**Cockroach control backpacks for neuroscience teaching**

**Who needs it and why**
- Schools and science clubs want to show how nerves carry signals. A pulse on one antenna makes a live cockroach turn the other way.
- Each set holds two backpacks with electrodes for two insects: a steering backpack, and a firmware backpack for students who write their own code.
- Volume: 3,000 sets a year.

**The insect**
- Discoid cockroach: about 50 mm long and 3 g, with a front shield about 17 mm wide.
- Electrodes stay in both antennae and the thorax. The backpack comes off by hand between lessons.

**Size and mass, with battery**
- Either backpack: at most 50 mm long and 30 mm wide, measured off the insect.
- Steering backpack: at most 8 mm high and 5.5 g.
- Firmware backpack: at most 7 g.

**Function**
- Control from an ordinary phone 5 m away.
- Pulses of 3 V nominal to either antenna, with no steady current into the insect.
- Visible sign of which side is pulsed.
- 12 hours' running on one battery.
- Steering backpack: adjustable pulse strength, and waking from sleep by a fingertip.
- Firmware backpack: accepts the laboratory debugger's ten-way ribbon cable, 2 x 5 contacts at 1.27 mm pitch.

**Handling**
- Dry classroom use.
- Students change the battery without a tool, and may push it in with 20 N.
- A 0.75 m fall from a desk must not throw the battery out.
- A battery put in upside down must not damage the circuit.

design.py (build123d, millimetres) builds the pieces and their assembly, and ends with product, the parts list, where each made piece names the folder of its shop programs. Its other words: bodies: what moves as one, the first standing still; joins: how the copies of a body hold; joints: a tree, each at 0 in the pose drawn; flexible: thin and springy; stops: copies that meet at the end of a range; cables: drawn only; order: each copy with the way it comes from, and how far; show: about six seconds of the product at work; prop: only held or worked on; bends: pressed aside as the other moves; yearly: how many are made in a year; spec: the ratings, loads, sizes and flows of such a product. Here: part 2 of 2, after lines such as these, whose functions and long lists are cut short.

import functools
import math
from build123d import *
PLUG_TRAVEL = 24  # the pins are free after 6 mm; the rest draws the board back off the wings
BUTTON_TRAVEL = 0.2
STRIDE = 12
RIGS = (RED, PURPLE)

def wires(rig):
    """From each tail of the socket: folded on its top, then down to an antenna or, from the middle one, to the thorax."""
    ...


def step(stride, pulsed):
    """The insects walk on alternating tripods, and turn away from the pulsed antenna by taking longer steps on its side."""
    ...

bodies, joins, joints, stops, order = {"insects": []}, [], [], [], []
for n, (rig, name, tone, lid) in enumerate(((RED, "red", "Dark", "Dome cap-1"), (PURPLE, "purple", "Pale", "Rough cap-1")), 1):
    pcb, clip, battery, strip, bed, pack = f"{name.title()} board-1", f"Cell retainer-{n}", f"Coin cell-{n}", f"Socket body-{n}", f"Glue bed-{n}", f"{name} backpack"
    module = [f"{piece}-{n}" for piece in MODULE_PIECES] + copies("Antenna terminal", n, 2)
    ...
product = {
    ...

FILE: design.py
    # Each backpack has one rail: 3 V from its CR1632, through the retainer (plus), a polarity guard and the bare ground copper (minus); 7 to 10 mA running.
    # A 100 uF buffer helps the cell over the radio's 25 mA bursts. The cell is not recharged and has no fuse: its own resistance limits a short.
    # The guard keeps a cell that is upside down from the circuit. As in any bare clip, such a cell is still shorted if its rim touches the retainer.
    # Antennae: two 20 mA outputs of the radio module, on the red board through the digital potentiometer, then a blocking capacitor, an outer header pin
    # and its silver wire; the middle pin and wire are the return from the thorax. Lamps and the wake button lie on the board's own copper.
    # The green lamps on top show the side that is pulsed; the red backpack's blue ones, under its edges, show the radio link.
    # Only the red backpack has a gain setting and a wake button. There is no motor, brake, sensor or stop button: pulling the plug or the cell ends the stimulus.
    "cables": [wire for rig in RIGS for wire in wires(rig)],
    "order": order,
    "show": [{"move": {"red plug": PLUG_TRAVEL / 2, "purple plug": PLUG_TRAVEL / 2, "red cell": 18, "purple cell": 18}, "seconds": 0.8},
             {"move": {"red cell": 0, "purple cell": 0}, "seconds": 0.7},
             {"move": {"red plug": 0, "purple plug": 0}, "seconds": 0.7},
             {"move": {"wake button": BUTTON_TRAVEL}, "seconds": 0.3},
             {"move": {"wake button": 0}, "light": True, "seconds": 0.3},
             *[{"move": step(stride, pulsed), "light": True, "seconds": 0.4} for pulsed in ("left", "right") for stride in (STRIDE, -STRIDE, STRIDE, 0)]],
    "spec": {"grams": 11.8, "volts": 3, "run_hours": 12,
             "loads": [{"joint": f"{name} cell", "newtons": 20} for name in ("red", "purple")]},  # a nail pushes the cell against its stop
}
